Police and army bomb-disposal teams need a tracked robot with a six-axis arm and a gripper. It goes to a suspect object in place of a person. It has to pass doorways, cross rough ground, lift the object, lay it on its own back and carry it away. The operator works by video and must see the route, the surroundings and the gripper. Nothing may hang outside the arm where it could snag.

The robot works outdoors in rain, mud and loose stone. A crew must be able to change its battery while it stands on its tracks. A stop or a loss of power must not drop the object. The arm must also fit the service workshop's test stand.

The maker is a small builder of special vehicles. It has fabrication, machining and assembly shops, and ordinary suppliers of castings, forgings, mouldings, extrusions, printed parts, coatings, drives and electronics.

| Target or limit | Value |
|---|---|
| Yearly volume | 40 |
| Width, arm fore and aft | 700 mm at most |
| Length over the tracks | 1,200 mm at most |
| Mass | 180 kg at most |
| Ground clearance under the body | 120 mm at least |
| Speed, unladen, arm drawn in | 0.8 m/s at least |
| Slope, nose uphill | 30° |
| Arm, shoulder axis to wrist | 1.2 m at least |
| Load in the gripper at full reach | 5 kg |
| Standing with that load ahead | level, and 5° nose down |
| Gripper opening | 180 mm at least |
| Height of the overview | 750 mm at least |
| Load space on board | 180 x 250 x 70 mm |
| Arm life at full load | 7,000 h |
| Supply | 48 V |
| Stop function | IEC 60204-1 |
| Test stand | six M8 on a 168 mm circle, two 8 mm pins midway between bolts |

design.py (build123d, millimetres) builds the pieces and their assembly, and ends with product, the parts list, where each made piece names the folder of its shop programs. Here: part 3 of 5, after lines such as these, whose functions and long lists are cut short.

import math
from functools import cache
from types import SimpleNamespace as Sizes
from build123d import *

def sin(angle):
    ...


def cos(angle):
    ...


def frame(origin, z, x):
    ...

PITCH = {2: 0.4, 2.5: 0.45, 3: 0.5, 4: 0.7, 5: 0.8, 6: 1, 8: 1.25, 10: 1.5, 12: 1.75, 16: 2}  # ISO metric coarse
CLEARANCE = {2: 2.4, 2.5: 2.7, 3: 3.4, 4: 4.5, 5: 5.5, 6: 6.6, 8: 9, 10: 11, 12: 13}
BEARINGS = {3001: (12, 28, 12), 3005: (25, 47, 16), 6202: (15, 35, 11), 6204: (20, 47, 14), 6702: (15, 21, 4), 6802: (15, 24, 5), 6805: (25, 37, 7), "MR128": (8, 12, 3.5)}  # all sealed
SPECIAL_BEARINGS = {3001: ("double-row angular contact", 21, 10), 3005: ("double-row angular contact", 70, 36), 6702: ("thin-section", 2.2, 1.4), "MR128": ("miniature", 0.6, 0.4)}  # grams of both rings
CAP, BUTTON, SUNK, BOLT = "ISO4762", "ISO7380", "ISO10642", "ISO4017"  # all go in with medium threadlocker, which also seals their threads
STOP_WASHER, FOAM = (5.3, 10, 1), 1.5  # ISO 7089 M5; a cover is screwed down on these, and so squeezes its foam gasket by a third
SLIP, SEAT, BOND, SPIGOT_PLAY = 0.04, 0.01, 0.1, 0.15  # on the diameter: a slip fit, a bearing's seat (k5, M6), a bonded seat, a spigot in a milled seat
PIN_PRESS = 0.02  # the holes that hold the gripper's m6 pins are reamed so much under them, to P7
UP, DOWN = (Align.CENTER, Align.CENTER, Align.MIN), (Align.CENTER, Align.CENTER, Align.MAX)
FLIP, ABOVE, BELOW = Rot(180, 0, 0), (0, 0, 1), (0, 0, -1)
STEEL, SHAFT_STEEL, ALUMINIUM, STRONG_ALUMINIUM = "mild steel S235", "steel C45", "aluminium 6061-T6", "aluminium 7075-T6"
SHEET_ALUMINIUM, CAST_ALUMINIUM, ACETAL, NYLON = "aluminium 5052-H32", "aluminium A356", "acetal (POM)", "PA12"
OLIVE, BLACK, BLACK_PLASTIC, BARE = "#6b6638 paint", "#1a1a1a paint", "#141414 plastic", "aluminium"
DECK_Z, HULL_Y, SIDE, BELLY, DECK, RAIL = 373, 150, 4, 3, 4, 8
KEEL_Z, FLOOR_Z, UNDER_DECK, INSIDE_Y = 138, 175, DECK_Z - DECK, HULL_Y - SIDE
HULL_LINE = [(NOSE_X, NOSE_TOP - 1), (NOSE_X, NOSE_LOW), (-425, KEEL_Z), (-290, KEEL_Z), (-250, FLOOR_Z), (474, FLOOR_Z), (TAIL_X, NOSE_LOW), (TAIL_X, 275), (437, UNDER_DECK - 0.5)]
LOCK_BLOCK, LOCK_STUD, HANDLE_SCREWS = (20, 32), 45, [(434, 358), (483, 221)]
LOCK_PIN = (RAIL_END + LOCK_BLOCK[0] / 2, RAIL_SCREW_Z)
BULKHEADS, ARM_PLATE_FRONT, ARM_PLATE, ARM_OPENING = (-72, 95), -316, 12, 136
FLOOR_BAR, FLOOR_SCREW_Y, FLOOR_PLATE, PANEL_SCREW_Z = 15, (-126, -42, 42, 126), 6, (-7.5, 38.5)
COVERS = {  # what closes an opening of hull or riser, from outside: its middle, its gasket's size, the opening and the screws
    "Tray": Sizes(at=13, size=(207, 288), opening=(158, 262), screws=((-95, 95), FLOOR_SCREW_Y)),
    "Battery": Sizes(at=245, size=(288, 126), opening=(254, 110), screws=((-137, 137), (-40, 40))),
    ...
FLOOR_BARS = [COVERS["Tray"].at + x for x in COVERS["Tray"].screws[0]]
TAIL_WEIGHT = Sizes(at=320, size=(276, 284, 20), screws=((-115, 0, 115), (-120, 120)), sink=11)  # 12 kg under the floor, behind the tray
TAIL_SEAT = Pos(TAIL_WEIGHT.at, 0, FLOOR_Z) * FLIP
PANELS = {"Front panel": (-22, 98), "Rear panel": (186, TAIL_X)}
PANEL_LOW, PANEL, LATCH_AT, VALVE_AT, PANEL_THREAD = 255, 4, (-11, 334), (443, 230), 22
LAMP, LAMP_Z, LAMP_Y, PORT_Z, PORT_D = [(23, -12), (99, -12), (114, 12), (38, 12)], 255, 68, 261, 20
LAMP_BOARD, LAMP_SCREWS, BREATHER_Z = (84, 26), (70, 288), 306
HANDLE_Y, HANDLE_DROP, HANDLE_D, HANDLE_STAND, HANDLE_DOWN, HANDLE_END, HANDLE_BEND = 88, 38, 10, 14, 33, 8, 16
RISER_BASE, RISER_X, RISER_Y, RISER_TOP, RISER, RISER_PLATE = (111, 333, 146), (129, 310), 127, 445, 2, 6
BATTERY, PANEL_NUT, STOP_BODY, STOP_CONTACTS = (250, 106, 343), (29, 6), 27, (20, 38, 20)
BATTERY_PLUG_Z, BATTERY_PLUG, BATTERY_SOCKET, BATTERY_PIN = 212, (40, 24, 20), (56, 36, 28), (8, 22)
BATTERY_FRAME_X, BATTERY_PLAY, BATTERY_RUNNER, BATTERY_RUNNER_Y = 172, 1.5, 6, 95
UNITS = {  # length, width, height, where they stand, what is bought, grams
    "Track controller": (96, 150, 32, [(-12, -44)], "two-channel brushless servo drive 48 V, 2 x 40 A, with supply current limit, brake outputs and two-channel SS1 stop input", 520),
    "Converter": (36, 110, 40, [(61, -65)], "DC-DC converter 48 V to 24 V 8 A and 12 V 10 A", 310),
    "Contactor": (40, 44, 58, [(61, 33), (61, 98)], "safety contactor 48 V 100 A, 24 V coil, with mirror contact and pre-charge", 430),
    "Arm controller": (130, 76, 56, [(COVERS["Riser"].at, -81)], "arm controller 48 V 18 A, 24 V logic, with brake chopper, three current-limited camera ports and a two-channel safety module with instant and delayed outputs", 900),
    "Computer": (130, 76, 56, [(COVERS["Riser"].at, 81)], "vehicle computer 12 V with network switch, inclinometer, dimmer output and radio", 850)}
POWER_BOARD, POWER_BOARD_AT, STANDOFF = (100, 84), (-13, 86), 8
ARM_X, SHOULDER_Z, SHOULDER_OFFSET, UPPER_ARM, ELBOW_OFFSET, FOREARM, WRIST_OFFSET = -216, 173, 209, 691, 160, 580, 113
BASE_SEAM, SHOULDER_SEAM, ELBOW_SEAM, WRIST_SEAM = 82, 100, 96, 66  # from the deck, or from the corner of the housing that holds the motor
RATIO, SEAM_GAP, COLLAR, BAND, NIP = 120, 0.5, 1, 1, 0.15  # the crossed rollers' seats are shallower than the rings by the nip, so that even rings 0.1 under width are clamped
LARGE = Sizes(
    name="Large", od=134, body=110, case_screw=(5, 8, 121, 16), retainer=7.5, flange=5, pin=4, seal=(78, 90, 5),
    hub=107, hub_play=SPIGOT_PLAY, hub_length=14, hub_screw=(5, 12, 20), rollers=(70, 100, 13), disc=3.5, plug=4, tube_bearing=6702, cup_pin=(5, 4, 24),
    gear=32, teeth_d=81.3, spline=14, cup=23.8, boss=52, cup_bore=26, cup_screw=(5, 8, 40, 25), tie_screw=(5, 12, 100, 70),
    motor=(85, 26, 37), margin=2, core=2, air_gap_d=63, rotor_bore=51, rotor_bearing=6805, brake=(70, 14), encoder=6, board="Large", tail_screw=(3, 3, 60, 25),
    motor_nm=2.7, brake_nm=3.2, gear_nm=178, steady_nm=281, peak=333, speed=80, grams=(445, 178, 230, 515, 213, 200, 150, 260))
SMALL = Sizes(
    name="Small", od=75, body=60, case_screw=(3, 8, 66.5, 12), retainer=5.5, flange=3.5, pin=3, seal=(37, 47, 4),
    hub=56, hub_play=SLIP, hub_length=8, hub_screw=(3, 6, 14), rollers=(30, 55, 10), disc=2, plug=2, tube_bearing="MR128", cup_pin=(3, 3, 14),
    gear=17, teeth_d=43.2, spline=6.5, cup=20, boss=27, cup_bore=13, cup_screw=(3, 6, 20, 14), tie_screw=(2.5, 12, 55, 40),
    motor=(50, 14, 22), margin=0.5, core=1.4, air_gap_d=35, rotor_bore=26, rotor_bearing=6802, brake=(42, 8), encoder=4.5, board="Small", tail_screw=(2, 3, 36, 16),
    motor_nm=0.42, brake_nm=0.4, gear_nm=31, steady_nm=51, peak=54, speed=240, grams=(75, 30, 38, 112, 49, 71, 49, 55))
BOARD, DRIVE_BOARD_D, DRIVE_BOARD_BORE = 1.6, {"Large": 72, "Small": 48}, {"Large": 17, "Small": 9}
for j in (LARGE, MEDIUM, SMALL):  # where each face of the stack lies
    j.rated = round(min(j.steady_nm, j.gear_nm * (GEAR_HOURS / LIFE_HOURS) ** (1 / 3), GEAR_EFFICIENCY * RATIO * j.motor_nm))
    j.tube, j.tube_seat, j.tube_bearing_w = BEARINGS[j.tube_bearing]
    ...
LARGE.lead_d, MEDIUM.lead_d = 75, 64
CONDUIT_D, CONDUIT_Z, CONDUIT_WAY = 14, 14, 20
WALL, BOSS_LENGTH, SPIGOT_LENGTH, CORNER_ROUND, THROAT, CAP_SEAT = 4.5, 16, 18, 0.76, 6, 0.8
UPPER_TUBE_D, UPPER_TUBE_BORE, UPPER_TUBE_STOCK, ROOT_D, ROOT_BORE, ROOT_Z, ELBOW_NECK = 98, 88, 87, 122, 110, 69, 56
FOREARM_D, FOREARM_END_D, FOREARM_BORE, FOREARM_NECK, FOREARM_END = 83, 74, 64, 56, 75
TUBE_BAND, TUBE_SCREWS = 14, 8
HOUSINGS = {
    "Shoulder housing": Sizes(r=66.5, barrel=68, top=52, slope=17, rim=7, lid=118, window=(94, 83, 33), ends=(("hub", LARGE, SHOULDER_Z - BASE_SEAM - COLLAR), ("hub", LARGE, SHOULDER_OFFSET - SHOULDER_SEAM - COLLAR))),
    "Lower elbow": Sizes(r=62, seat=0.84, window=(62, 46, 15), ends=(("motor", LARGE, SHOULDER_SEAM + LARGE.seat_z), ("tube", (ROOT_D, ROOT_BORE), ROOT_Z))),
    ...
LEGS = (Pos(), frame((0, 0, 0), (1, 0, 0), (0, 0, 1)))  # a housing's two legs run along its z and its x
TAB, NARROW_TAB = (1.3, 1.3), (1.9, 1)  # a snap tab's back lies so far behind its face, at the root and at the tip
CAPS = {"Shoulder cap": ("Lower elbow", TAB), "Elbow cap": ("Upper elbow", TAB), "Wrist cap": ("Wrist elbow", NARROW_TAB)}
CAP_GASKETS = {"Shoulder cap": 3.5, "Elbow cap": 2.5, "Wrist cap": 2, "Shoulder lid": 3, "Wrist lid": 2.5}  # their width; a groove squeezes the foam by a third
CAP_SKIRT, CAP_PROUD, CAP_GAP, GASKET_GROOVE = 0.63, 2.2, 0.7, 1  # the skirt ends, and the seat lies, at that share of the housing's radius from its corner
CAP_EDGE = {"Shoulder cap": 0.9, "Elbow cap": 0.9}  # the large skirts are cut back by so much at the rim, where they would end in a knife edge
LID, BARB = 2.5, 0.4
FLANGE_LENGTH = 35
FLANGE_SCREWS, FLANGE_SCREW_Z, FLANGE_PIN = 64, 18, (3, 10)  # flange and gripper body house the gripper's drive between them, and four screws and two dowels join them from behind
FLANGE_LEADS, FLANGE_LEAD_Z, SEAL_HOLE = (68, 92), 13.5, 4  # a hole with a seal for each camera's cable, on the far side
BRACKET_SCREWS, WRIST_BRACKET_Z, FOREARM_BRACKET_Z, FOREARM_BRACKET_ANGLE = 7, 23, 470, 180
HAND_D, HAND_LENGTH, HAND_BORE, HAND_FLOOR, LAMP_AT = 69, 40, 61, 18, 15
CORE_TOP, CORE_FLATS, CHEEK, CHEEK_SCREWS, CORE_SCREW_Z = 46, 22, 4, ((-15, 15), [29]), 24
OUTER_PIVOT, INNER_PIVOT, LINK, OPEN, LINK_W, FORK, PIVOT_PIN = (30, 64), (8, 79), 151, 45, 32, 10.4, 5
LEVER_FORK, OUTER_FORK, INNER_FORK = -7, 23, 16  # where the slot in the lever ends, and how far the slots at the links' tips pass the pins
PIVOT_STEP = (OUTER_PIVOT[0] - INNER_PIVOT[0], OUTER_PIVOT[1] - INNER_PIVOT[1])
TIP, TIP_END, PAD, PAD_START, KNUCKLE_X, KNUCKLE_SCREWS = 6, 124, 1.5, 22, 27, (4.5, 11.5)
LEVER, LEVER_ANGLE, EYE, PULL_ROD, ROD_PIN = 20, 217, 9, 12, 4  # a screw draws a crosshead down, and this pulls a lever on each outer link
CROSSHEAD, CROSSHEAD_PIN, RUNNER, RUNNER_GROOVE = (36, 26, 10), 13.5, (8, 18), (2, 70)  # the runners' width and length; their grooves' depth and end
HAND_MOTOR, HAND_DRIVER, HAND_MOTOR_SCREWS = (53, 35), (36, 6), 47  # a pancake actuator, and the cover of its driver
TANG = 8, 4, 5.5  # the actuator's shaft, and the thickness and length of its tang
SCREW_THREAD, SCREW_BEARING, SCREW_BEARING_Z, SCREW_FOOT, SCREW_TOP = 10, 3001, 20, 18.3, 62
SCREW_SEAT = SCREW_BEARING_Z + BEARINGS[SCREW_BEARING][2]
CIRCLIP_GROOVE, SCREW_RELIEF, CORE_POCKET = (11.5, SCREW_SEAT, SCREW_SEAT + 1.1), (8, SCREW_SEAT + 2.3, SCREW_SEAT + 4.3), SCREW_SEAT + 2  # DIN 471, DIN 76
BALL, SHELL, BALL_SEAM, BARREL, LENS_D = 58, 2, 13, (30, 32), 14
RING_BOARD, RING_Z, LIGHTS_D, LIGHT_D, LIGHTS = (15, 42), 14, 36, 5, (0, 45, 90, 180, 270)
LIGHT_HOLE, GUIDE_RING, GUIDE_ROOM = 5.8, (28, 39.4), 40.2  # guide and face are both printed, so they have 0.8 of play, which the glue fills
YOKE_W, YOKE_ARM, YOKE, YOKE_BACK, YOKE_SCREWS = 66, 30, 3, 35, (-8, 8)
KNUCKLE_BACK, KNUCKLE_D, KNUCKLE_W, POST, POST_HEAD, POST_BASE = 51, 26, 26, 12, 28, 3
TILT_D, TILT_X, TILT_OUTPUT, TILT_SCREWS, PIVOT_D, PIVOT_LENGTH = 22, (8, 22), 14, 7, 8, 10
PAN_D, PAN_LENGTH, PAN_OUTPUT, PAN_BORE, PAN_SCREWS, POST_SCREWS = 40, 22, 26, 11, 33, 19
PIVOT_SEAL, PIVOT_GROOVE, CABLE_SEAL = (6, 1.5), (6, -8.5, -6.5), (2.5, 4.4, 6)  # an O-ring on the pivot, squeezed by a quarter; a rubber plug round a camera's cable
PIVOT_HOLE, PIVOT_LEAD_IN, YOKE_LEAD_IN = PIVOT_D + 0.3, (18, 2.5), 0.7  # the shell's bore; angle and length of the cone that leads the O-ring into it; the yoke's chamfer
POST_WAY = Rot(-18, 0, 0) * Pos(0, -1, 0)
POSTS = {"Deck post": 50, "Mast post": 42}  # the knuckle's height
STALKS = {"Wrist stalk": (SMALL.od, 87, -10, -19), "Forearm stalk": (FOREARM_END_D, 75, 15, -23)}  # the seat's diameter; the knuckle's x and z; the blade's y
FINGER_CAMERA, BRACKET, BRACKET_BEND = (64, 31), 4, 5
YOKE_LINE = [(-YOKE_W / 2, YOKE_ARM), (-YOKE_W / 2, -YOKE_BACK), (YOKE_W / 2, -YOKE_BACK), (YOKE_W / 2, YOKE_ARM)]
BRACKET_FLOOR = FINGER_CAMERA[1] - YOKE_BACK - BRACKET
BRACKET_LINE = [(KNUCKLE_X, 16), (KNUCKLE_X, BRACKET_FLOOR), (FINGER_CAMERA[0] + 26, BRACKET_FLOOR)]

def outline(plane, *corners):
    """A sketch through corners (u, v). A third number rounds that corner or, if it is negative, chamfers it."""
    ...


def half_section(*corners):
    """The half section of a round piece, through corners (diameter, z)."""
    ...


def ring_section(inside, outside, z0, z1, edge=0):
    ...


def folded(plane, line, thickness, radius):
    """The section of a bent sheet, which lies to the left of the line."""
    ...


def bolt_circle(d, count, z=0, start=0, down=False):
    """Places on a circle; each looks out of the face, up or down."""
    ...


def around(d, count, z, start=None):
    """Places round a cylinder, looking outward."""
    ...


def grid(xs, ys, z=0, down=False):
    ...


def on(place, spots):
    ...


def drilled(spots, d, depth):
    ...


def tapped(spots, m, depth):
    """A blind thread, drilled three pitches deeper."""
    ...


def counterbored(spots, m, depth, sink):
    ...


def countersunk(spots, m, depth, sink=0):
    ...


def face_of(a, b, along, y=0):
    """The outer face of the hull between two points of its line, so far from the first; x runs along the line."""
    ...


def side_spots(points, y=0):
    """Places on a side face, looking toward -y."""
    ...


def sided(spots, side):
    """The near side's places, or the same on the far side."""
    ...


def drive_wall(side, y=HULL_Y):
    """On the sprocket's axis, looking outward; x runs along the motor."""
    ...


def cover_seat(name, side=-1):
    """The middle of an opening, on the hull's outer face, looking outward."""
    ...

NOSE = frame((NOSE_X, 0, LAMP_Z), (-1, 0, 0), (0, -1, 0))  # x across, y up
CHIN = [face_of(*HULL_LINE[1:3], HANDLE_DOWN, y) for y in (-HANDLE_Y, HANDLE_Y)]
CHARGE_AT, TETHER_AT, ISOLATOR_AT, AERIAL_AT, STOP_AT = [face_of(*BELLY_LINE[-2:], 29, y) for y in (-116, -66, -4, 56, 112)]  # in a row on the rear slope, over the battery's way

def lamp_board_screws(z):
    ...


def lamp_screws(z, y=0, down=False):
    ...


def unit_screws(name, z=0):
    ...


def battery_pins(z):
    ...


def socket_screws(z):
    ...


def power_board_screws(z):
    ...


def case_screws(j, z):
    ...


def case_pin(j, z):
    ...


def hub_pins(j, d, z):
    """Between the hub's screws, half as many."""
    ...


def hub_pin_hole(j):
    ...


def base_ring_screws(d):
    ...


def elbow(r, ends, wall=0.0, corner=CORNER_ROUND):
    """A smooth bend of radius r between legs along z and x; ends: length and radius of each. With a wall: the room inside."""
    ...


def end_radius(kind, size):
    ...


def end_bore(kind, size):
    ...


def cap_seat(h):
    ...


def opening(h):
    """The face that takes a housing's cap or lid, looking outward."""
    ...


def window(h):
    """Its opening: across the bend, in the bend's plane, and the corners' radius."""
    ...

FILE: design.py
def drive_room(j):
    """Where a cored wall, 0.8 out of place, could meet the drive, the casting is milled out: each diameter, and its depth below the seat

    The shoulder needs it for the motor and its tie screws, the wrist for board and plugs too.
    """
    board, back = DRIVE_BOARD_D[j.board], j.seat_z - j.board_z + BOARD
    motor = j.body - 0.1, j.seat_z - j.brake_z + j.tie_screw[0] + 0.5
    return {"Large": [motor], "Medium": [], "Small": [motor, (board + 1.5, back + 0.7), (board - 2.5, back + 4.8)]}[j.name]


def seat_plate(h):
    return 4 + LID * hasattr(h, "barrel")


def housing_skin(h, longer=0.0, wall=0.0):
    """The outside of a housing or, with a wall, the room in it."""
    legs = [(length + longer, end_radius(kind, size)) for kind, size, length in h.ends]
    with BuildPart() as skin:
        if hasattr(h, "barrel"):
            with Locations((0, 0, legs[0][0])):
                Cylinder(h.barrel - wall, 3 * h.barrel + legs[0][0], align=DOWN)
            split(bisect_by=Plane(opening(h)).offset(-seat_plate(h) * bool(wall)), keep=Keep.BOTTOM)
            fillet(skin.faces().sort_by(Axis.Z)[0].edges(), 2 if wall else h.rim)
            with BuildPart(mode=Mode.PRIVATE) as branch:
                add(elbow(h.r, [(legs[0][0] - 1, h.r), legs[1]], wall, 1.2))
            add(branch.part)
            split(bisect_by=Plane(opening(h)).offset(-seat_plate(h) * bool(wall)), keep=Keep.BOTTOM)
        else:
            add(elbow(h.r, legs, wall))
            split(bisect_by=Plane(opening(h)).offset(-seat_plate(h) * bool(wall)), keep=Keep.BOTTOM)
    return skin.part


def boss_section(h, kind, size, length, stock=0.0):
    """The thick ring inside an end of a housing, with its spigot if it has one."""
    bore, outside = end_bore(kind, size) - 2 * stock, 2 * min(h.r, end_radius(kind, size)) - 2
    deep = {"motor": BOSS_LENGTH, "hub": getattr(size, "hub_length", 0) + 1}.get(kind, 3)
    inner = [(bore, length - deep + 0.6 * stock), (outside, length - deep - 0.3 * (outside - end_bore(kind, size)))]
    if kind in ("motor", "hub"):
        outside_end = 2 * end_radius(kind, size) - 2
        return half_section(*inner, (outside_end, length + stock), (bore, length + stock))
    spigot = size[1] - SPIGOT_PLAY + 2 * stock
    return half_section(*inner, (outside, length), (spigot, length), (spigot, length + SPIGOT_LENGTH + stock), (bore, length + SPIGOT_LENGTH + stock))


def hub_screws(j, length):
    return around(j.od - 2 * BAND, j.hub_screw[1], length - j.hub_length / 2)


def tube_screws(d, z):
    return around(d, TUBE_SCREWS, z)


@cache
def make_housing(name):
    """A cast bend of the arm, with a machined end on each leg."""
    h = HOUSINGS[name]
    with BuildPart() as housing:
        add(housing_skin(h))
        add(housing_skin(h, 6, WALL), mode=Mode.SUBTRACT)
        for leg, (kind, size, length) in zip(LEGS, h.ends):
            axis = Axis(leg)
            revolve(leg * boss_section(h, kind, size, length), axis)
            if kind == "motor":
                tapped(on(leg, case_screws(size, length)), size.case_screw[0], 2 * size.case_screw[0] + 1)
                drilled(on(leg, case_pin(size, length)), size.pin, 7)
                for d, depth in drive_room(size):
                    drilled([leg * Pos(0, 0, length)], d, depth)
            elif kind == "hub":
                revolve(leg * ring_section(size.od - 2 * BAND, size.od + 24, length - size.hub_length, length + 1), axis, mode=Mode.SUBTRACT)  # the band's seat
                countersunk(on(leg, hub_screws(size, length)), size.hub_screw[0], (size.od - size.hub) / 2, 0.2)
                drilled(on(leg, hub_pins(size, size.od, length - size.hub_length / 2)), hub_pin_hole(size), (size.od - size.hub) / 2 + 1)
            elif kind == "tube":
                drilled(on(leg, tube_screws(size[1], length + TUBE_BAND / 2)), 4, 8)
            if kind in ("motor", "hub"):
                with Locations(leg * Pos(0, 0, length)):
                    Cone(end_bore(kind, size) / 2 - 0.5, end_bore(kind, size) / 2 + 0.4, 0.9, align=DOWN, mode=Mode.SUBTRACT)
        across, along, corner = window(h)
        with BuildSketch(Plane(opening(h))):
            RectangleRounded(across, along, corner)
        extrude(amount=-seat_plate(h) - 0.5, mode=Mode.SUBTRACT)
        if hasattr(h, "barrel"):
            drilled([opening(h)], h.lid + 0.5, LID)
        if name == "Shoulder housing":
            for half in base_ring_places():
                drilled(on(frame((0, 0, SHOULDER_Z), BELOW, (0, 1, 0)).inverse() * half, base_ring_screws(LARGE.od - 2 * BAND)), 3, 14)
    return housing.part


def base_ring_places():
    return [Pos(0, 0, BASE_SEAM) * Rot(0, 0, angle) for angle in (-30, 150)]


def snap_tabs(h, root, tip, four=False):
    """Two barbed tabs and two ribs under a cap, or four tabs. The barbs' backs slope at 45 degrees, so a blade prises it off; they hold ten times the gasket's push."""
    across, along, corner = window(h)
    for plane, span, other in ((Plane.XZ, across, along), (Plane.YZ, along, across))[:1 + four]:
        edge, under = span / 2 - 0.15, -4.05
        corners = [(edge - root, 1), (edge, 1), (edge, under + 0.15), (edge + BARB + 0.15, under - BARB), (edge + BARB + 0.15, under - 0.6), (edge - tip + 0.8, under - 2), (edge - tip, under - 2)]
        for side in (1, -1):
            extrude(outline(plane, *[(side * x, z) for x, z in corners]), min(other - 2 * corner, 17) / 2, both=True)
    if not four:
        with Locations(*grid([0], (0.9 - along / 2, along / 2 - 0.9), -1.5)):
            Box(across - 2 * corner, 1.5, 3, align=UP)


def gasket_ring(name, play=0.0):
    """A cap's gasket lies round the window, a lid's under its rim."""
    h, width = HOUSINGS[CAPS[name][0] if name in CAPS else name.replace("lid", "housing")], CAP_GASKETS[name]
    with BuildSketch() as ring:
        for out, mode in ((width + play, Mode.ADD), (-play, Mode.SUBTRACT)):
            if name in CAPS:
                RectangleRounded(*[size + k * (out + 0.2) for size, k in zip(window(h), (2, 2, 1))], mode=mode)
            else:
                Circle(h.lid / 2 - 0.1 - width + out, mode=mode)
    return ring.sketch


def make_cap_gasket(name):
    """Closed-cell EPDM"""
    with BuildPart() as gasket:
        extrude(gasket_ring(name), FOAM)
    return gasket.part


def make_cap(name):
    """A dome on the housing's seat, whose skirt hangs over the joint and sheds the rain."""
    housing, tab = CAPS[name]
    h = HOUSINGS[housing]
    across, along, corner = window(h)
    skin = lambda depth: opening(h).inverse() * elbow(h.r, [(length, end_radius(kind, size)) for kind, size, length in h.ends], depth)
    rim = Plane.XY.offset(CAP_SKIRT * h.r - cap_seat(h))
    with BuildPart() as cap:
        add(skin(-CAP_PROUD))
        split(bisect_by=rim, keep=Keep.TOP)
        if name in CAP_EDGE:
            edge = rim.to_local_coords(cap.faces().filter_by(Plane.XY)[0].outer_wire())
            with BuildSketch(rim.offset(-1)):  # blunts the rim
                with BuildLine():
                    Spline(*[point - point.normalized() * CAP_EDGE[name] for point in edge.positions([(k + 0.5) / 48 for k in range(48)])], periodic=True)
                make_face()
            extrude(amount=h.r, dir=ABOVE, mode=Mode.INTERSECT)
        with BuildPart(mode=Mode.SUBTRACT):
            add(skin(-CAP_GAP))
            split(bisect_by=Plane.XY, keep=Keep.BOTTOM)
        with BuildPart(mode=Mode.SUBTRACT):
            add(skin(0.3))
            with BuildSketch(Plane.XY.offset(-1)):
                RectangleRounded(across - max(3.3, 2 * tab[0] + 0.3), along - 3.3, corner - 2)
            extrude(amount=h.r, mode=Mode.INTERSECT)
        extrude(gasket_ring(name, 0.15), GASKET_GROOVE, mode=Mode.SUBTRACT)
        snap_tabs(h, *tab)
    return cap.part


def make_lid(name):
    h = HOUSINGS[name]
    with BuildPart() as lid:
        revolve(half_section((0, 0), (h.lid, 0), (h.lid, LID + 0.4, 0.8), (0, LID + 0.4)), Axis.Z)
        extrude(gasket_ring(name.replace("housing", "lid"), 0.2), GASKET_GROOVE, mode=Mode.SUBTRACT)
        snap_tabs(h, *TAB, four=h.lid > 100)
    return lid.part


def tube_end(d, z, inward):
    """The band's seat at an end of an arm tube."""
    corners = [(d - 2 * BAND, z, -0.3), (d - 2 * BAND, z + inward * TUBE_BAND), (d, z + inward * TUBE_BAND)]
    return corners[::inward]


def make_upper_tube():
    top = UPPER_ARM - ELBOW_NECK - 1
    with BuildPart() as tube:
        revolve(half_section(
            (ROOT_BORE, ROOT_Z, -0.6), *tube_end(ROOT_D, ROOT_Z, 1), (ROOT_D, 95, 18), (UPPER_TUBE_D + 4, 116, 50), (UPPER_TUBE_D, 175, 400), *tube_end(UPPER_TUBE_D, top, -1),
            (UPPER_TUBE_BORE, top, -0.6), (UPPER_TUBE_BORE, top - 20), (UPPER_TUBE_STOCK, top - 21), (UPPER_TUBE_STOCK, 119), (ROOT_BORE, 92)), Axis.Z)
        for d, z in ((ROOT_D, ROOT_Z + TUBE_BAND / 2), (UPPER_TUBE_D, top - TUBE_BAND / 2)):
            countersunk(tube_screws(d - 2 * BAND, z), 4, 6, 0.3)
    return tube.part


def bracket_holes(d):
    """Two screws and a cable hole under a camera bracket, along z from its middle."""
    return around(d, 1, -BRACKET_SCREWS, 0) + around(d, 1, BRACKET_SCREWS, 0), around(d, 1, 0, 0)


FOREARM_BRACKET = Rot(0, 0, FOREARM_BRACKET_ANGLE) * Pos(0, 0, FOREARM_BRACKET_Z)


def make_forearm_tube():
    start, end = FOREARM_NECK + 1, FOREARM - FOREARM_END
    with BuildPart() as tube:
        revolve(half_section(
            (UPPER_TUBE_BORE, start, -0.6), *tube_end(UPPER_TUBE_D, start, 1), (UPPER_TUBE_D, 80, 40), (FOREARM_D, 118, 150), (FOREARM_END_D, end - 50), (FOREARM_END_D, end, -0.3),
            (FOREARM_BORE, end, -0.6), (FOREARM_BORE, 190), (73, 170), (73, 115), (UPPER_TUBE_BORE, 78)), Axis.Z)
        countersunk(tube_screws(UPPER_TUBE_D - 2 * BAND, start + TUBE_BAND / 2), 4, 6, 0.3)
        screws, lead = bracket_holes(FOREARM_END_D)
        drilled(on(FOREARM_BRACKET, screws), 4, 7)
        drilled(on(FOREARM_BRACKET, lead), SEAL_HOLE, 7)
    return tube.part


def flange_screws(z):
    return bolt_circle(FLANGE_SCREWS, 4, z, 45, down=True)


def flange_pins(z):
    return bolt_circle(FLANGE_SCREWS, 2, z, 90)


def flange_leads():
    return [spot for angle in FLANGE_LEADS for spot in around(SMALL.od, 1, FLANGE_LEAD_Z, angle)]


def make_tool_flange():
    j, wall = SMALL, (SMALL.od - SMALL.hub) / 2
    with BuildPart() as flange:
        band = COLLAR + j.hub_length
        revolve(half_section((j.hub, COLLAR, -0.4), (j.od - 2 * BAND, COLLAR), (j.od - 2 * BAND, band), (j.od, band), (j.od, FLANGE_LENGTH, -0.8), (j.hub, FLANGE_LENGTH, -0.4)), Axis.Z)
        countersunk(hub_screws(j, band), j.hub_screw[0], wall, 0.2)
        drilled(hub_pins(j, j.od, band - j.hub_length / 2), hub_pin_hole(j), wall + 1)
        counterbored(flange_screws(COLLAR), 3, FLANGE_LENGTH, FLANGE_SCREW_Z - COLLAR)
        drilled(flange_pins(FLANGE_LENGTH), FLANGE_PIN[0], FLANGE_PIN[1] / 2)
        tapped(on(Pos(0, 0, WRIST_BRACKET_Z), bracket_holes(j.od)[0]), 4, 6)
        drilled(flange_leads(), SEAL_HOLE, wall + 1)
    return flange.part


# ======== Gripper. Links, rods and fingers are drawn in the plane in which they move.


def core_screws(d):
    return around(d, 2, CORE_SCREW_Z, 0)


def make_gripper_body():
    with BuildPart() as body:
        revolve(half_section((SMALL.hub, 0, -0.4), (HAND_D, 0, -0.4), (HAND_D, HAND_LENGTH, -1), (HAND_BORE, HAND_LENGTH, -0.6), (HAND_BORE, HAND_FLOOR), (SMALL.hub, HAND_FLOOR, -0.4)), Axis.Z)
        tapped(flange_screws(0), 3, 9)
        drilled(bolt_circle(FLANGE_SCREWS, 2, 0, down=True), FLANGE_PIN[0] + 0.03, FLANGE_PIN[1] / 2 + 1)
        countersunk(core_screws(HAND_D), 4, 5, 0.3)
        drilled(around(HAND_D, 1, LAMP_AT, -90), 3 + BOND, 8)
    return body.part


def cheek_screws(y):
    return [spot for side in (-1, 1) for spot in sided(side_spots([(x, z) for x in CHEEK_SCREWS[0] for z in CHEEK_SCREWS[1]], -y), side)]


def hand_motor_screws(z):
    return bolt_circle(HAND_MOTOR_SCREWS, 2, z, 90)


def make_gripper_core():
    """Holds the screw's bearing, the motor and both cheeks, which stand on its ledges"""
    seat = BEARINGS[SCREW_BEARING][1] - SEAT
    with BuildPart() as core:
        revolve(half_section((seat, HAND_FLOOR, -0.5), (HAND_BORE - SLIP, HAND_FLOOR, -0.6), (HAND_BORE - SLIP, CORE_TOP, -1), (24, CORE_TOP), (24, SCREW_SEAT), (seat, SCREW_SEAT)), Axis.Z)
        with Locations(*grid([0], (-LINK_W / 2 - 10.5, LINK_W / 2 + 10.5), CORE_FLATS)):
            Box(HAND_BORE, 20, CORE_TOP, align=UP, mode=Mode.SUBTRACT)
        with Locations((0, 0, CORE_POCKET)):
            Box(CROSSHEAD[0] + 2, HAND_BORE, CORE_TOP, align=UP, mode=Mode.SUBTRACT)
        drilled(hand_motor_screws(CORE_FLATS), CLEARANCE[3], CORE_FLATS - HAND_FLOOR)
        tapped(core_screws(HAND_BORE), 4, 7.3)
        tapped(cheek_screws(LINK_W / 2 + 0.5), 3, 5.5)
    return core.part


def cheek_blank():
    half = [(21, CORE_FLATS), (21, HAND_LENGTH + 2, 3), (36, 57, 6), (36, 71, 6), (26, 88, 5)]
    with BuildPart() as cheek:
        extrude(outline(Plane.XY, *half, *[(-c[0], *c[1:]) for c in half[::-1]]), CHEEK)
        drilled([Pos(side * x, y, CHEEK) for x, y in (OUTER_PIVOT, INNER_PIVOT) for side in (-1, 1)], PIVOT_PIN - PIN_PRESS, CHEEK)
        countersunk(grid(*CHEEK_SCREWS, CHEEK), 3, CHEEK)
    return cheek.part


def make_gripper_cheek():
    deep, end = RUNNER_GROOVE
    with BuildPart() as cheek:
        add(cheek_blank())
        with BuildSketch():  # guides the crosshead
            SlotCenterToCenter(2 * end, RUNNER[0] + 0.1, rotation=90)
        extrude(amount=deep, mode=Mode.SUBTRACT)
    return cheek.part


def make_gripper_motor():
    """Its pilot centres it in the core, and holds the screw's bearing in."""
    (d, length), (cover, high), pilot = HAND_MOTOR, HAND_DRIVER, BEARINGS[SCREW_BEARING][1] - 0.1
    back = HAND_FLOOR - length
    with BuildPart() as motor:
        revolve(half_section(
            (0, HAND_FLOOR), (24, HAND_FLOOR), (24, SCREW_BEARING_Z), (pilot, SCREW_BEARING_Z), (pilot, HAND_FLOOR), (d, HAND_FLOOR, -0.5), (d, back, -1), (cover, back), (cover, back - high, -1),
            (0, back - high)), Axis.Z)
        drilled(hand_motor_screws(HAND_FLOOR), 3, 5)
        drilled([Pos(0, 0, HAND_FLOOR)], 13, 2)
    return motor.part


def make_gripper_motor_shaft():
    """Its tang passes torque only."""
    d, thick, length = TANG
    with BuildPart() as shaft:
        revolve(half_section((0, HAND_FLOOR - 1.8), (d, HAND_FLOOR - 1.8), (d, HAND_FLOOR + length, -0.4), (0, HAND_FLOOR + length)), Axis.Z)
        with Locations(*grid([0], (-thick, thick), HAND_FLOOR)):
            Box(d, thick, length, align=UP, mode=Mode.SUBTRACT)
    return shaft.part


def make_status_lamp():
    with BuildPart() as lamp:
        revolve(half_section((0, -5), (3, -5), (3, 0), (5, 0), (5, 1.5, 1.2), (0, 1.5)), Axis.Z)
    return lamp.part


def screw_blank():
    journal, (groove, low, high), (relief, neck, thread) = BEARINGS[SCREW_BEARING][0], CIRCLIP_GROOVE, SCREW_RELIEF
    with BuildPart() as blank:
        revolve(half_section(
            (0, SCREW_FOOT), (16, SCREW_FOOT, -0.3), (16, SCREW_BEARING_Z), (journal + SEAT, SCREW_BEARING_Z), (journal + SEAT, low), (groove, low), (groove, high), (journal + SEAT, high),
            (journal + SEAT, neck, -0.3), (relief, neck), (relief, thread), (SCREW_THREAD, thread), (SCREW_THREAD, SCREW_TOP, -1), (0, SCREW_TOP)), Axis.Z)
    return blank.part


def make_lead_screw():
    """Its lead angle of 3 degrees locks, so the grip holds without power. The grip pulls its collar against the bearing."""
    d, thick, length = TANG
    with BuildPart() as screw:
        add(screw_blank())
        with BuildSketch(Plane.XY.offset(SCREW_FOOT)):
            RectangleRounded(d + 1.6, thick + 0.1, 1.3)
        extrude(amount=length, mode=Mode.SUBTRACT)
    return screw.part


def make_crosshead():
    """The screw's nut, with a fork for each rod and a runner for each cheek; z runs along the screw."""
    (length, width, high), (runner, tall) = CROSSHEAD, RUNNER
    reach, floor = LINK_W / 2 + RUNNER_GROOVE[0] + 0.3, CROSSHEAD_PIN - EYE / 2 - 2.5
    quarter = [(floor, FORK / 2, 1.6), (length / 2, FORK / 2), (length / 2, width / 2), (runner / 2, width / 2, 3.1), (runner / 2, reach)]
    half = [*quarter, *[(-x, *rest) for x, *rest in quarter[::-1]]]
    with BuildPart() as head:
        extrude(outline(Plane.XY.offset(-high / 2), *half, *[(-x, -y, *rest) for x, y, *rest in half]), high)
        with Locations(*grid([0], (3 - reach, reach - 3), -high / 2)):
            Box(runner, 6, tall, align=UP)
        drilled([Pos(0, 0, high / 2)], SCREW_THREAD, high)
        drilled(side_spots([(-CROSSHEAD_PIN, 0), (CROSSHEAD_PIN, 0)], -width / 2), ROD_PIN - PIN_PRESS, width)
    return head.part


def make_pull_rod():
    with BuildPart() as rod:
        with BuildSketch():
            SlotCenterPoint((PULL_ROD / 2, 0), (0, 0), EYE)
        extrude(amount=FORK / 2 - 0.2, both=True)
        drilled(grid((0, PULL_ROD), [0], FORK), ROD_PIN + 0.03, 2 * FORK)
    return rod.part


def lever(along, across=0.0, turn=0.0):
    """A point of an outer link's lever, from its pivot."""
    angle = LEVER_ANGLE + turn
    return along * cos(angle) - across * sin(angle), along * sin(angle) + across * cos(angle)


def crosshead_z(closed):
    """Where the crosshead stands when the links have closed by this angle."""
    x, z = lever(LEVER, turn=closed - OPEN)
    return OUTER_PIVOT[1] + z - math.sqrt(PULL_ROD ** 2 - (OUTER_PIVOT[0] + x - CROSSHEAD_PIN) ** 2)


def screw_angle(closed):
    return round((crosshead_z(0) - crosshead_z(closed)) / PITCH[SCREW_THREAD] * 360)


def forked(tip):
    """The slot in a link's tip, and its pivot holes."""
    with Locations((0, LINK - tip + 20, 0)):
        Box(60, 40, FORK, mode=Mode.SUBTRACT)
    drilled(grid([0], (0, LINK), LINK_W), PIVOT_PIN + 0.03, 2 * LINK_W)


def make_outer_link():
    eye = EYE / 2
    with BuildPart() as link:
        extrude(outline(
            Plane.XY, (*lever(6.6, -eye), 8.5), (*lever(LEVER + eye, -eye), eye - 0.1), (*lever(LEVER + eye, eye), eye - 0.1), (*lever(4.8, eye), 8.5), (14, -6.5, 6), (22.5, 3, 4), (23.5, 17, 8),
            (20, 33, 30), (5, LINK + 4), (4, LINK + 15, 1.5), (-5, LINK + 15, 1.5), (-5, LINK - 8, 40), (10.5, 32, 12), (-8, 11, 7)), LINK_W / 2, both=True)
        forked(OUTER_FORK)
        with Locations((0, LEVER_FORK - 20, 0)):
            Box(60, 40, FORK, mode=Mode.SUBTRACT)
        drilled([Pos(*lever(LEVER), LINK_W)], ROD_PIN - PIN_PRESS, 2 * LINK_W)
    return link.part


def make_inner_link():
    with BuildPart() as link:
        extrude(outline(Plane.XY, (-6, -6, 5.9), (6, -6, 5.9), (6, 22, 10), (4.8, 30, 10), (4.8, LINK + 4.8, 4.7), (-4.8, LINK + 4.8, 4.7), (-4.8, 30, 10), (-6, 22, 10)), LINK_W / 2, both=True)
        forked(INNER_FORK)
    return link.part


def knuckle_screws(x):
    return [Pos(x, y) * Rot(0, 90, 0) for y in KNUCKLE_SCREWS]


def make_finger():
    """Knuckle and tip; the inner link's pin is the origin."""
    face = PAD - INNER_PIVOT[0]
    with BuildPart() as finger:
        extrude(outline(
            Plane.XY, (face, -4, 5), (KNUCKLE_X - 7, -22.5, 5), (KNUCKLE_X, -19, 4), (KNUCKLE_X, 17, 3), (face + TIP, 25, 7), (face + TIP - 1, TIP_END, 1), (face, TIP_END)), LINK_W / 2, both=True)
        for z in (FORK / 2 - 0.2, -LINK_W / 2):  # room for the links' forks
            extrude(outline(Plane.XY.offset(z), (-14, 8), (-14, -30), (36, -30), (36, 0)), LINK_W / 2 - FORK / 2 + 0.2, mode=Mode.SUBTRACT)
        drilled([Pos(0, 0, LINK_W), Pos(*PIVOT_STEP, LINK_W)], PIVOT_PIN - PIN_PRESS, 2 * LINK_W)
        tapped(knuckle_screws(KNUCKLE_X), 3, 6)
    return finger.part


def make_finger_pad():
    with BuildPart() as pad:
        with BuildSketch():
            RectangleRounded(TIP_END - PAD_START, LINK_W, 1)
        extrude(amount=PAD)
    return pad.part


# ======== Cameras

ALONG_X = Rot(0, 90, 0)


def make_camera_shell():
    r = BALL / 2
    with BuildPart() as shell:
        Sphere(r)
        with BuildPart(mode=Mode.SUBTRACT):  # the room between the two pivots' bosses
            Sphere(r - SHELL)
            with Locations((-4, 0, 0)):
                Box(36, BALL, BALL, mode=Mode.INTERSECT)
        split(bisect_by=Plane.XY.offset(BALL_SEAM), keep=Keep.BOTTOM)
        drilled([ALONG_X * Pos(0, 0, TILT_X[1])], TILT_D + 0.2, TILT_X[1])
        drilled([ALONG_X * Pos(0, 0, r)], TILT_OUTPUT + 0.6, r)
        mouth, (angle, length) = ALONG_X * Pos(0, 0, -r) * FLIP, PIVOT_LEAD_IN
        drilled([mouth], PIVOT_HOLE, r)
        with Locations(mouth):
            Cone(PIVOT_HOLE / 2, PIVOT_HOLE / 2 + length * math.tan(math.radians(angle)), length, align=DOWN, mode=Mode.SUBTRACT)
    return shell.part


def lights(z):
    return [spot for angle in LIGHTS for spot in bolt_circle(LIGHTS_D, 1, z, angle)]


def make_camera_face():
    r, seat = BALL / 2, RING_Z + BOARD
    with BuildPart() as face:
        Sphere(r)
        split(bisect_by=Plane.XY.offset(BALL_SEAM), keep=Keep.TOP)
        revolve(half_section((0, 20), (BARREL[0], 20), (BARREL[0] - 3, BARREL[1], 2), (0, BARREL[1])), Axis.Z)
        with BuildSketch(Plane.XY.offset(BALL_SEAM)):  # a lip that locates it in the shell
            Circle(23.4)
            with Locations((-4, 0)):
                Rectangle(35.6, BALL, mode=Mode.INTERSECT)
        extrude(amount=-1.5)
        revolve(half_section((0, 10), (RING_BOARD[1] + 0.3, 10), (RING_BOARD[1] + 0.3, seat), (GUIDE_ROOM, seat), (GUIDE_ROOM, seat + 2.8), (LENS_D + 0.2, seat + 2.8), (LENS_D + 0.2, BARREL[1] - 1), (20, BARREL[1]), (0, BARREL[1])),
                Axis.Z, mode=Mode.SUBTRACT)
        drilled(lights(BARREL[1]), LIGHT_HOLE, BARREL[1] - seat)
    return face.part


def make_light_guide():
    """Leads the light of the four white lamps and the red one out through the face."""
    z = RING_Z + BOARD + 1.6
    with BuildPart() as guide:
        revolve(ring_section(*GUIDE_RING, z, z + 1.2), Axis.Z)
        with Locations(*lights(z + 1.2)):
            Cylinder(LIGHT_D / 2, 6, align=UP)
        fillet(guide.edges().group_by(Axis.Z)[-1], 1.5)
    return guide.part


def make_ring_board():
    with BuildPart() as board:
        revolve(ring_section(*RING_BOARD, 0, BOARD), Axis.Z)
    return board.part


def make_camera_module():
    with BuildPart() as camera:
        revolve(half_section((0, -8), (LENS_D, -8, -1), (LENS_D, BARREL[1] - 1.5), (LENS_D - 3, BARREL[1] - 1.5), (0, BARREL[1] - 0.8)), Axis.Z)
    return camera.part


def tilt_screws(x):
    return on(ALONG_X, bolt_circle(TILT_SCREWS, 2, x))


def make_tilt_drive(output):
    with BuildPart() as drive:
        with Locations(ALONG_X * Pos(0, 0, TILT_X[1] + 0.1 if output else TILT_X[0])):
            Cylinder(*((TILT_OUTPUT / 2, YOKE_W / 2 - YOKE - TILT_X[1] - 0.1) if output else (TILT_D / 2, TILT_X[1] - TILT_X[0])), align=UP)
        if output:
            drilled(tilt_screws(YOKE_W / 2 - YOKE), 2, 5)
    return drive.part


def pan_screws(z):
    return bolt_circle(PAN_SCREWS, 2, z)


def post_screws(z):
    return bolt_circle(POST_SCREWS, 2, z, 90)


def make_pan_drive(output):
    """It hangs under a wall whose top face is z = 0."""
    with BuildPart() as drive:
        if output:
            revolve(ring_section(PAN_BORE, PAN_OUTPUT, -DECK - 4, 0.5), Axis.Z)
            drilled(post_screws(0.5), 3, 7)
        else:
            revolve(half_section((PAN_OUTPUT + 0.2, -DECK), (PAN_D, -DECK), (PAN_D, -DECK - PAN_LENGTH, -1), (PAN_BORE, -DECK - PAN_LENGTH), (PAN_BORE, -DECK - 4.1), (PAN_OUTPUT + 0.2, -DECK - 4.1)), Axis.Z)
            drilled(pan_screws(-DECK), 3, 7)
    return drive.part


def yoke_screws(z):
    return grid(YOKE_SCREWS, [0], z)


def make_camera_yoke():
    x = YOKE_W / 2
    with BuildPart() as yoke:
        extrude(folded(Plane.XZ, YOKE_LINE, YOKE, 4), YOKE_ARM / 2, both=True)
        with BuildSketch(Plane.YZ):
            with Locations((0, YOKE_ARM)):
                Rectangle(2 * YOKE_ARM, 2 * YOKE_ARM)
            Circle(YOKE_ARM / 2, mode=Mode.SUBTRACT)
        extrude(amount=YOKE_W, both=True, mode=Mode.SUBTRACT)
        mouth = ALONG_X * Pos(0, 0, -x) * FLIP
        drilled([mouth], PIVOT_D, YOKE)
        with Locations(mouth):  # the O-ring passes here first; under the bush's collar
            Cone(PIVOT_D / 2, PIVOT_D / 2 + YOKE_LEAD_IN, YOKE_LEAD_IN, align=DOWN, mode=Mode.SUBTRACT)
        countersunk(tilt_screws(x), 2, YOKE)
        countersunk(yoke_screws(YOKE - YOKE_BACK), 3, YOKE)
    return yoke.part


def make_pivot_bush():
    """The camera's cable is potted into its bore. It waits on its loop, outside the yoke, until the plug is in and the ball is shut"""
    journal, (groove, low, high) = PIVOT_D - SLIP, PIVOT_GROOVE
    with BuildPart() as bush:
        revolve(half_section((3, 1, -0.4), (11, 1, -0.3), (11, 0), (journal, 0), (journal, high), (groove, high), (groove, low), (journal, low), (journal, -PIVOT_LENGTH, -0.4), (3, -PIVOT_LENGTH)), Axis.Z)
    return bush.part


def knuckle_screw(x):
    return [Pos(x, 0, -KNUCKLE_BACK) * Rot(0, -90, 0)]


def make_camera_knuckle():
    with BuildPart() as knuckle:
        with BuildSketch(Plane.YZ):
            with Locations((0, -KNUCKLE_BACK)):
                Circle(KNUCKLE_D / 2)
            with Locations((0, -YOKE_BACK - 4)):
                Rectangle(16, 8)
        extrude(amount=KNUCKLE_W / 2, both=True)
        counterbored(knuckle_screw(-KNUCKLE_W / 2), 4, KNUCKLE_W, 8)
        drilled(yoke_screws(-YOKE_BACK), 4, 8.5)  # for heat-set inserts
    return knuckle.part


def post_insert(name):
    return Pos(0, POST / 2, POSTS[name]) * Rot(-90, 0, 0)


def make_post(name):
    high = POSTS[name]
    with BuildPart() as post:
        with BuildSketch():
            Circle(23) if name == "Mast post" else RectangleRounded(36, 27, 2)
        extrude(amount=POST_BASE)
        with BuildSketch(Plane.XZ):
            add(outline(Plane.XY, (-9, 1), (9, 1), (7, high), (-7, high)))
            with Locations((0, high)):
                Circle(POST_HEAD / 2)
        extrude(amount=POST / 2, both=True)
        countersunk(post_screws(POST_BASE), 3, POST_BASE)
        drilled([post_insert(name)], 5, 10)
        drilled([POST_WAY * Pos(0, 0, 30)], 4, 33)  # the cable's way
    return post.part


def make_stalk(name):
    """A saddle on a round link, with a blade that carries a camera's knuckle."""
    d, x, z, y = STALKS[name]
    with BuildPart() as stalk:
        with BuildSketch(Plane.XY.offset(-12)):
            add(outline(Plane.XY, (20, y - POST / 2), (d / 2 + 5, y - POST / 2), (d / 2 + 5, 7, 2), (20, 7)))
        extrude(amount=24)
        with BuildSketch(Plane.XZ.offset(-y)):
            add(outline(Plane.XY, (25, -9), (x, z - 9), (x, z + 9), (25, 9)))
            with Locations((x, z)):
                Circle(POST_HEAD / 2)
        extrude(amount=POST / 2, both=True)
        Cylinder(d / 2, 100, mode=Mode.SUBTRACT)
        screws, lead = bracket_holes(d + 10)
        drilled(screws, CLEARANCE[4], 8)
        if name == "Forearm stalk":
            drilled(lead, 5.5, 8)
        drilled([stalk_head(name) * knuckle_screw(KNUCKLE_W / 2)[0]], 5, 10)
    return stalk.part


def stalk_head(name):
    """Where a stalk holds its camera."""
    _, x, z, y = STALKS[name]
    toward = 1 if name == "Forearm stalk" else -1
    return frame((x, y - toward * (POST + KNUCKLE_W) / 2, z + KNUCKLE_BACK), ABOVE, (0, toward, 0))

def make_finger_bracket():
    with BuildPart() as bracket:
        extrude(folded(Plane.XY, BRACKET_LINE, BRACKET, BRACKET_BEND), FORK / 2 - 0.2, both=True)
        countersunk(knuckle_screws(KNUCKLE_X + BRACKET), 3, BRACKET)
        drilled([Pos(FINGER_CAMERA[0] + dx, BRACKET_FLOOR) * Rot(90, 0, 0) for dx in YOKE_SCREWS], 3, BRACKET)
    return bracket.part


# ======== The parts list, and where each copy goes

pieces, places, bodies = {}, {}, {"hull": []}
joins, joints, couples, loops, drives, cables = [], [], [], [], [], []


def made(name, material, finish, **more):
    pieces[name] = {"folder": name.lower().replace(" ", "_"), "material": material, "finish": finish, **more}
    return name


def bought(name, sold_as, material, finish, grams, **more):
    pieces[name] = {"bought": sold_as, "material": material, "finish": finish, "grams": grams, **more}
    return name


def standard(name, sold_as, **more):
    pieces[name] = {"bought": sold_as, **more}
    return name


def threads(spots, m, depth, male=False, pitch=None):
    return [{"male": male, "d": m, "pitch": pitch or PITCH[m], "from": spot.position, "to": (spot * Pos(0, 0, -depth)).position} for spot in spots]


def put(name, place, body="hull"):
    places.setdefault(name, []).append(place)
    bodies.setdefault(body, []).append(f"{name}-{len(places[name])}")
    return bodies[body][-1]


def way(place, direction=ABOVE):
    return (place * Pos(*direction)).position - place.position


def step(copies, place=Pos(), direction=ABOVE, travel=40):
    """A step of assembly: the copies come in from that direction of the place."""
    return {"put": [copies] if isinstance(copies, str) else list(copies), "from": way(place, direction), "travel": travel}


def first(*copies):
    return {"put": list(copies)}


def group(name, steps, place=Pos(), direction=ABOVE, travel=40):
    """Built aside, then brought in as one."""
    return [{"group": name, "steps": steps}, step("@" + name, place, direction, travel)]


def screwed(kind, m, length, spots, body="hull", then=lambda spot: []):
    """Screws at these places, and the steps that put them in; then gives the rest of a screw's way out of a corner."""
    title = {CAP: "Cap screw", BUTTON: "Button screw", SUNK: "Countersunk screw", BOLT: "Bolt"}[kind]
    name, steps = standard(f"{title} M{m}x{length}", f"{kind} M{m}x{length}", finish="stainless steel" if kind == BUTTON else "blackened steel"), {}
    for spot in spots:
        path = [way(spot) * (length + 2), *map(Vector, then(spot))]
        steps.setdefault(tuple(round(v, 1) for move in path for v in move), {"put": [], "path": path})["put"].append(put(name, spot, body))
    return list(steps.values())


def dowel(d, length, place, body="hull"):
    return put(standard(f"Dowel {d}x{length}", f"ISO2338 {d}x{length}"), place, body)


def hardened_dowel(d, length, place, body):
    sold_as = f"hardened dowel pin {d} m6 x {length}, steel, ISO 8734"
    return put(bought(f"Hardened dowel {d}x{length}", sold_as, "bearing steel", "bright steel", round(d * d * length / 162, 1)), place, body)


def bearing(number, place, seat, shaft, outer_body, inner_body, on_shaft="press"):
    """A ball bearing between a seat and a shaft: its outer and its inner ring."""
    names = [f"Bearing {number} {ring} ring" for ring in ("outer", "inner")]
    for k, name in enumerate(names, 1):
        if kind := SPECIAL_BEARINGS.get(number):
            bought(name, "{} ball bearing {} 2RS, {} x {} x {}".format(kind[0], number, *BEARINGS[number]), "bearing steel", "bright steel", kind[k])
        else:
            standard(name, f"BEARING {number}")
    outer, inner = put(names[0], place, outer_body), put(names[1], place, inner_body)
    join("press", (outer, seat))
    join(on_shaft, (inner, shaft))
    return [outer, inner]


def nut(m, place, body="hull", locking=False):
    return put(standard(f"{'Lock nut' if locking else 'Nut'} M{m}", f"{'ISO7040' if locking else 'ISO4032'} M{m}"), place, body)


def join(how, *pairs):
    joins.extend([a, b, how] for a, b in pairs)


def weld(base, *others):
    join("weld", *[(other, base) for other in others])


def hinge(name, fixed, moving, place, limits=None, **more):
    joints.append({"name": name, "type": "hinge", "on": fixed, "moves": moving, "at": place.position, "axis": way(place), **({"range": limits} if limits else {}), **more})


def cable(d, *runs, finish="black rubber"):
    """Straight from corner to corner, and round each corner in an arc. Each run: a body, a place, and corners in that place."""
    corners = [(body, (place * Pos(*point)).position) for body, place, *points in runs for point in points]
    legs = [b[1] - a[1] for a, b in zip(corners, corners[1:])]
    through = [[*corners[0], legs[0].normalized()]]
    for k, (before, after) in enumerate(zip(legs, legs[1:]), 1):
        (body, point), turn = corners[k], before.get_angle(after)
        reach = min(3.1 * d * math.tan(math.radians(turn / 2)), before.length * (0.95 if k == 1 else 0.49), after.length * (0.95 if k == len(legs) - 1 else 0.49))
        through += [[body, point - before.normalized() * reach, before.normalized()]] * (reach > 0.3) + [[body, point + after.normalized() * reach, after.normalized()]]
    cables.append({"d": d, "finish": finish, "through": through + [[*corners[-1], legs[-1].normalized()]]})


NEAR, FAR, LAMP_BAR = (0, -1, 0), (0, 1, 0), NOSE * Pos(0, LAMP_SCREWS[1] - LAMP_Z, -BELLY)
SHELF, LIFT = FLOOR_Z - STOP_WASHER[2], (0, 0, 280)
SOCKET_SEAT = frame((BULKHEADS[1] + BELLY, 0, BATTERY_PLUG_Z), (-1, 0, 0), FAR)


def plate_at(y, side, thickness):
    """Where a plate of the hull's side goes, whose inner face is so far from the middle."""
    return Pos(0, -y if side < 0 else y + thickness, 0)


def outside(points, y, side):
    return sided(side_spots(points, -y), side)


def inside(points, side):
    return [spot * FLIP for spot in outside(points, INSIDE_Y, side)]


def weld_tub():
    belly = put(made("Hull belly", STEEL, OLIVE), Pos())
    sides = [put(made("Hull side", STEEL, OLIVE), plate_at(INSIDE_Y, side, SIDE)) for side in (-1, 1)]
    walls = [put(made("Bulkhead", STEEL, OLIVE), frame((x, 0, FLOOR_Z + BELLY), (1, 0, 0), FAR)) for x in BULKHEADS]
    bars = [put(made("Floor bar", STEEL, OLIVE), Pos(x, 0, FLOOR_Z + BELLY)) for x in FLOOR_BARS]
    doublers = [put(made("Drive doubler", STEEL, OLIVE), drive_wall(side, INSIDE_Y - RAIL)) for side in (-1, 1)]
    lamp_bar = put(made("Lamp bar", STEEL, OLIVE), LAMP_BAR)
    weld(belly, *sides, *walls, *bars, lamp_bar)
    bosses = [put(made("Lock boss", STEEL, OLIVE), inside([LOCK_PIN], side)[0]) for side in (-1, 1)]
    for side, doubler, boss in zip(sides, doublers, bosses):
        weld(side, doubler, boss, *walls)
    guide = put(made("Battery frame", STEEL, OLIVE), frame((BATTERY_FRAME_X, 0, FLOOR_Z + BELLY), (1, 0, 0), FAR))
    runners = [put(made("Battery runner", STEEL, OLIVE), frame((0, side * BATTERY_RUNNER_Y, FLOOR_Z + BELLY), NEAR, (1, 0, 0))) for side in (-1, 1)]
    nuts = [put(standard("Clinch nut M5", "CLINCH M5"), spot) for spot in on(cover_seat("Battery"), grid(*COVERS["Battery"].screws, -BELLY, down=True))]
    floor_nuts = [put("Clinch nut M5", spot) for spot in on(TAIL_SEAT, grid(*TAIL_WEIGHT.screws, -BELLY, down=True))]
    weld(belly, guide, *runners)
    join("weld", *[(guide, side) for side in sides])
    join("press", *[(copy, belly) for copy in nuts + floor_nuts])
    return [first(belly), step(nuts, direction=(-1, 0, 0), travel=5), step(floor_nuts, travel=5), step(bars), step([*walls, guide]), step(runners), step(lamp_bar, direction=(1, 0, 0)),
            step(sides[0], direction=NEAR), step(sides[1], direction=FAR), step(doublers, travel=240), step(bosses)]


def gasket(name, side=-1):
    seat = cover_seat(name, side)
    foam = put(made(f"{name} gasket", "foam", "black rubber"), seat * Pos(0, 0, (STOP_WASHER[2] - FOAM) / 2))
    washers = [put(standard("Washer M5", "ISO7089 M5"), spot) for spot in on(seat, grid(*COVERS[name].screws))]
    return [step(foam, seat, travel=10), step(washers, seat, travel=10)]


def cover_screws(name, kind, m, length, thickness, side=-1):
    return screwed(kind, m, length, on(cover_seat(name, side), grid(*COVERS[name].screws, STOP_WASHER[2] + thickness)))


def fit_nose():
    carrier = put(made("Lamp carrier", ALUMINIUM, BARE), NOSE * Pos(0, 0, -BELLY))
    seats = [NOSE * Pos(y, 0, -BELLY - 9 - BOARD) for y in (-LAMP_Y, LAMP_Y)]
    boards = [put(made("Lamp board", "FR4", "white"), seat) for seat in seats]
    camera = put(bought("Driving camera", "sealed bullet camera 20 mm, 12 V", "aluminium and glass", "black glass", 35), NOSE * Pos(0, PORT_Z - LAMP_Z))
    lenses = [put(made("Lamp lens", "acrylic", "#fff6d8 plastic"), NOSE * Pos(0, 0, -BELLY / 2) * Rot(0, turn, 0)) for turn in (0, 180)]
    posts = [put(made("Handle post", STEEL, BLACK), spot) for spot in CHIN]
    handle = put(made("Front handle", STEEL, OLIVE), face_of(*HULL_LINE[1:3], HANDLE_DOWN) * Pos(0, 0, HANDLE_STAND))
    vent = put(bought("Vent", "self-adhesive breather membrane 78 x 9", "PTFE on acrylic tape", BLACK_PLASTIC, 0.5), NOSE * Pos(0, BREATHER_Z - LAMP_Z, -BELLY))
    join("glue", (camera, carrier), (vent, "Hull belly-1"), *[(lens, carrier) for lens in lenses])  # the glue also seals lenses and camera in the nose
    weld(handle, *posts)
    lamps = [first(carrier), step(boards, NOSE, BELOW), step(camera, NOSE, BELOW), *screwed(CAP, 3, 8, [seat * spot * FLIP for seat in seats for spot in lamp_board_screws(0)])]
    return [step(vent, NOSE, BELOW, 10), *group("lamps", lamps, NOSE, BELOW, 20), *screwed(CAP, 4, 8, on(LAMP_BAR, lamp_screws(-9, down=True))), step(lenses, NOSE, travel=10),
            *group("front handle", [first(handle), step(posts, CHIN[0], (-1, 0, 0), 20)], CHIN[0]), *screwed(CAP, 6, 10, [spot * Pos(0, 0, -BELLY) * FLIP for spot in CHIN], then=lambda spot: [(20, 0, 0), LIFT])]


def fit_sides():
    steps = []
    for side in (-1, 1):
        out = (0, side, 0)
        for name in PANELS:
            panel = put(made(f"{'Near' if side < 0 else 'Far'} {name.lower()}", STEEL, OLIVE), plate_at(HULL_Y + STOP_WASHER[2], side, PANEL))
            steps += [*gasket(name, side), step(panel, direction=out), *cover_screws(name, SUNK, 4, 10, PANEL, side)]
        latch = outside([LATCH_AT], HULL_Y, -1)[0] if side < 0 else outside([LATCH_AT], HULL_Y + PANEL, 1)[0] * Rot(0, 0, 180) * Rot(0, 180, 0)
        steps += [step(put(made("Panel latch", STEEL, OLIVE), latch), direction=out), *screwed(BUTTON, 4, 8, outside([LATCH_AT], HULL_Y + PANEL, side))]
    return steps


def fit_rear_handles():
    steps = []
    for side, name in ((-1, "Near rear handle"), (1, "Far rear handle")):
        steps += [step(put(made(name, ALUMINIUM, OLIVE), plate_at(HULL_Y, side, RAIL)), direction=(0, side, 0)), *screwed(SUNK, 4, 12, outside(HANDLE_SCREWS, HULL_Y + RAIL, side))]
    return steps


def fit_electrics():
    """The tray goes in from below. The battery is a drawer in the tail: four screws free it on the standing robot, and it plugs itself in as it is pushed home."""
    sold_as = "floating blind-mate power socket, two sprung 8 mm contacts, 60 V 100 A"
    socket = put(bought("Battery socket", sold_as, "polyamide and copper", BLACK_PLASTIC, 50, threads=threads(socket_screws(0), 4, 8)), SOCKET_SEAT)
    contacts = [put(bought("Battery contact", sold_as, "copper", "silver", 10), spot * FLIP) for spot in on(SOCKET_SEAT, battery_pins(-3))]
    pack = "LiFePO4 battery 48 V 30 Ah in a drawer case with front plate and handle, with blind-mate plug, slow bolt-down fuse 80 A 80 V, protection circuit and thermistors"
    battery = put(bought("Battery", pack, "lithium cells in an aluminium case", "dark grey paint", 14000), cover_seat("Battery") * Pos(0, 0, STOP_WASHER[2]))
    tray, shelf = put(made("Tray", SHEET_ALUMINIUM, BARE), Pos(0, 0, SHELF - FLOOR_PLATE)), Pos(0, 0, SHELF)
    seat = shelf * Pos(*POWER_BOARD_AT)
    spacers = [put(bought("Spacer", f"aluminium spacer M3 x {STANDOFF}", "aluminium", BARE, 1), spot) for spot in on(seat, power_board_screws(0))]
    tray_steps = [first(tray), *[entry for name in list(UNITS)[:3] for entry in fit_unit(name, shelf, 8)], step(spacers), step(put(made("Power board", "FR4", "green"), seat * Pos(0, 0, STANDOFF))),
                  *screwed(CAP, 3, 14, on(seat, power_board_screws(STANDOFF + BOARD)))]
    return [step([socket, *contacts], travel=180), *screwed(CAP, 4, 10, on(SOCKET_SEAT, socket_screws(BELLY))),
            *gasket("Tray"), *group("tray", tray_steps, direction=BELOW, travel=80), *cover_screws("Tray", BUTTON, 5, 16, FLOOR_PLATE),
            *gasket("Battery"), step(battery, cover_seat("Battery"), travel=BATTERY[2] + 50), *cover_screws("Battery", BUTTON, 5, 16, FLOOR_PLATE)]


def fit_switches():
    steps, male, female = [], threads([Pos()], PANEL_THREAD, 13, True, 1.5), threads([Pos(0, 0, PANEL_NUT[1])], PANEL_THREAD, PANEL_NUT[1], pitch=1.5)
    stop = "sealed latching stop switch for a 22 mm hole, 30 mm mushroom, two NC contact blocks"
    valve = bought("Relief valve", "pressure relief valve M22 for battery boxes, IP67", "aluminium", BLACK, 40, threads=male)
    for name, place, wall in (
            (bought("Stop button", stop, "polyamide", "red plastic", 23, threads=male), STOP_AT, BELLY),
            (bought("Aerial", "sealed low-profile aerial 2.4 GHz, M22 stud", "polyamide", BLACK_PLASTIC, 45, threads=male), AERIAL_AT, BELLY),
            (bought("Isolator", "battery isolator switch 22 mm, 60 V 100 A", "polyamide", BLACK_PLASTIC, 110, threads=male), ISOLATOR_AT, BELLY),
            (bought("Panel socket", "sealed two-pole charging socket M22 with cap, 60 V 20 A", "aluminium", BLACK, 40, threads=male), CHARGE_AT, BELLY),
            (bought("Tether socket", "sealed eight-pole data socket M22 with cap, which no charging plug enters", "aluminium", BLACK, 35, threads=male), TETHER_AT, BELLY),
            *[(valve, outside([VALVE_AT], HULL_Y, side)[0], SIDE) for side in (-1, 1)]):
        ring = bought("Panel nut", "ring nut M22 x 1.5", "brass", "nickel", 8, threads=female)
        steps += [step(put(name, place), place, travel=60), {"put": [put(ring, place * Pos(0, 0, -wall) * FLIP)], "path": [way(place, (0, 0, -55)), (-60, 0, 0), LIFT]}]
    return [*steps, {"put": [put(bought("Stop contacts", stop, "polyamide", "grey plastic", 28), STOP_AT)], "path": [way(STOP_AT, (0, 0, -10)), (-60, 0, 0), LIFT]}]


def fit_tail_weight():
    """It hangs on clinch nuts in the floor. The non-setting sealant over it isn't drawn"""
    weight = put(made("Tail weight", STEEL, OLIVE), TAIL_SEAT)
    return [step(weight, TAIL_SEAT), *screwed(CAP, 5, 16, on(TAIL_SEAT, grid(*TAIL_WEIGHT.screws, TAIL_WEIGHT.size[2] - TAIL_WEIGHT.sink)))]


def fit_unit(name, seat, screw, path=((0, 0, 70),)):
    units = [put(bought(name, UNITS[name][4], "aluminium case", "dark grey paint", UNITS[name][5]), seat * Pos(*at)) for at in UNITS[name][3]]
    return [{"put": units, "path": list(path)}, *screwed(CAP, 4, screw, on(seat, unit_screws(name, 2)))]


RISER_WAY = frame((RISER_X[0], 0, DECK_Z + CONDUIT_Z), (-1, 0, 0), FAR)
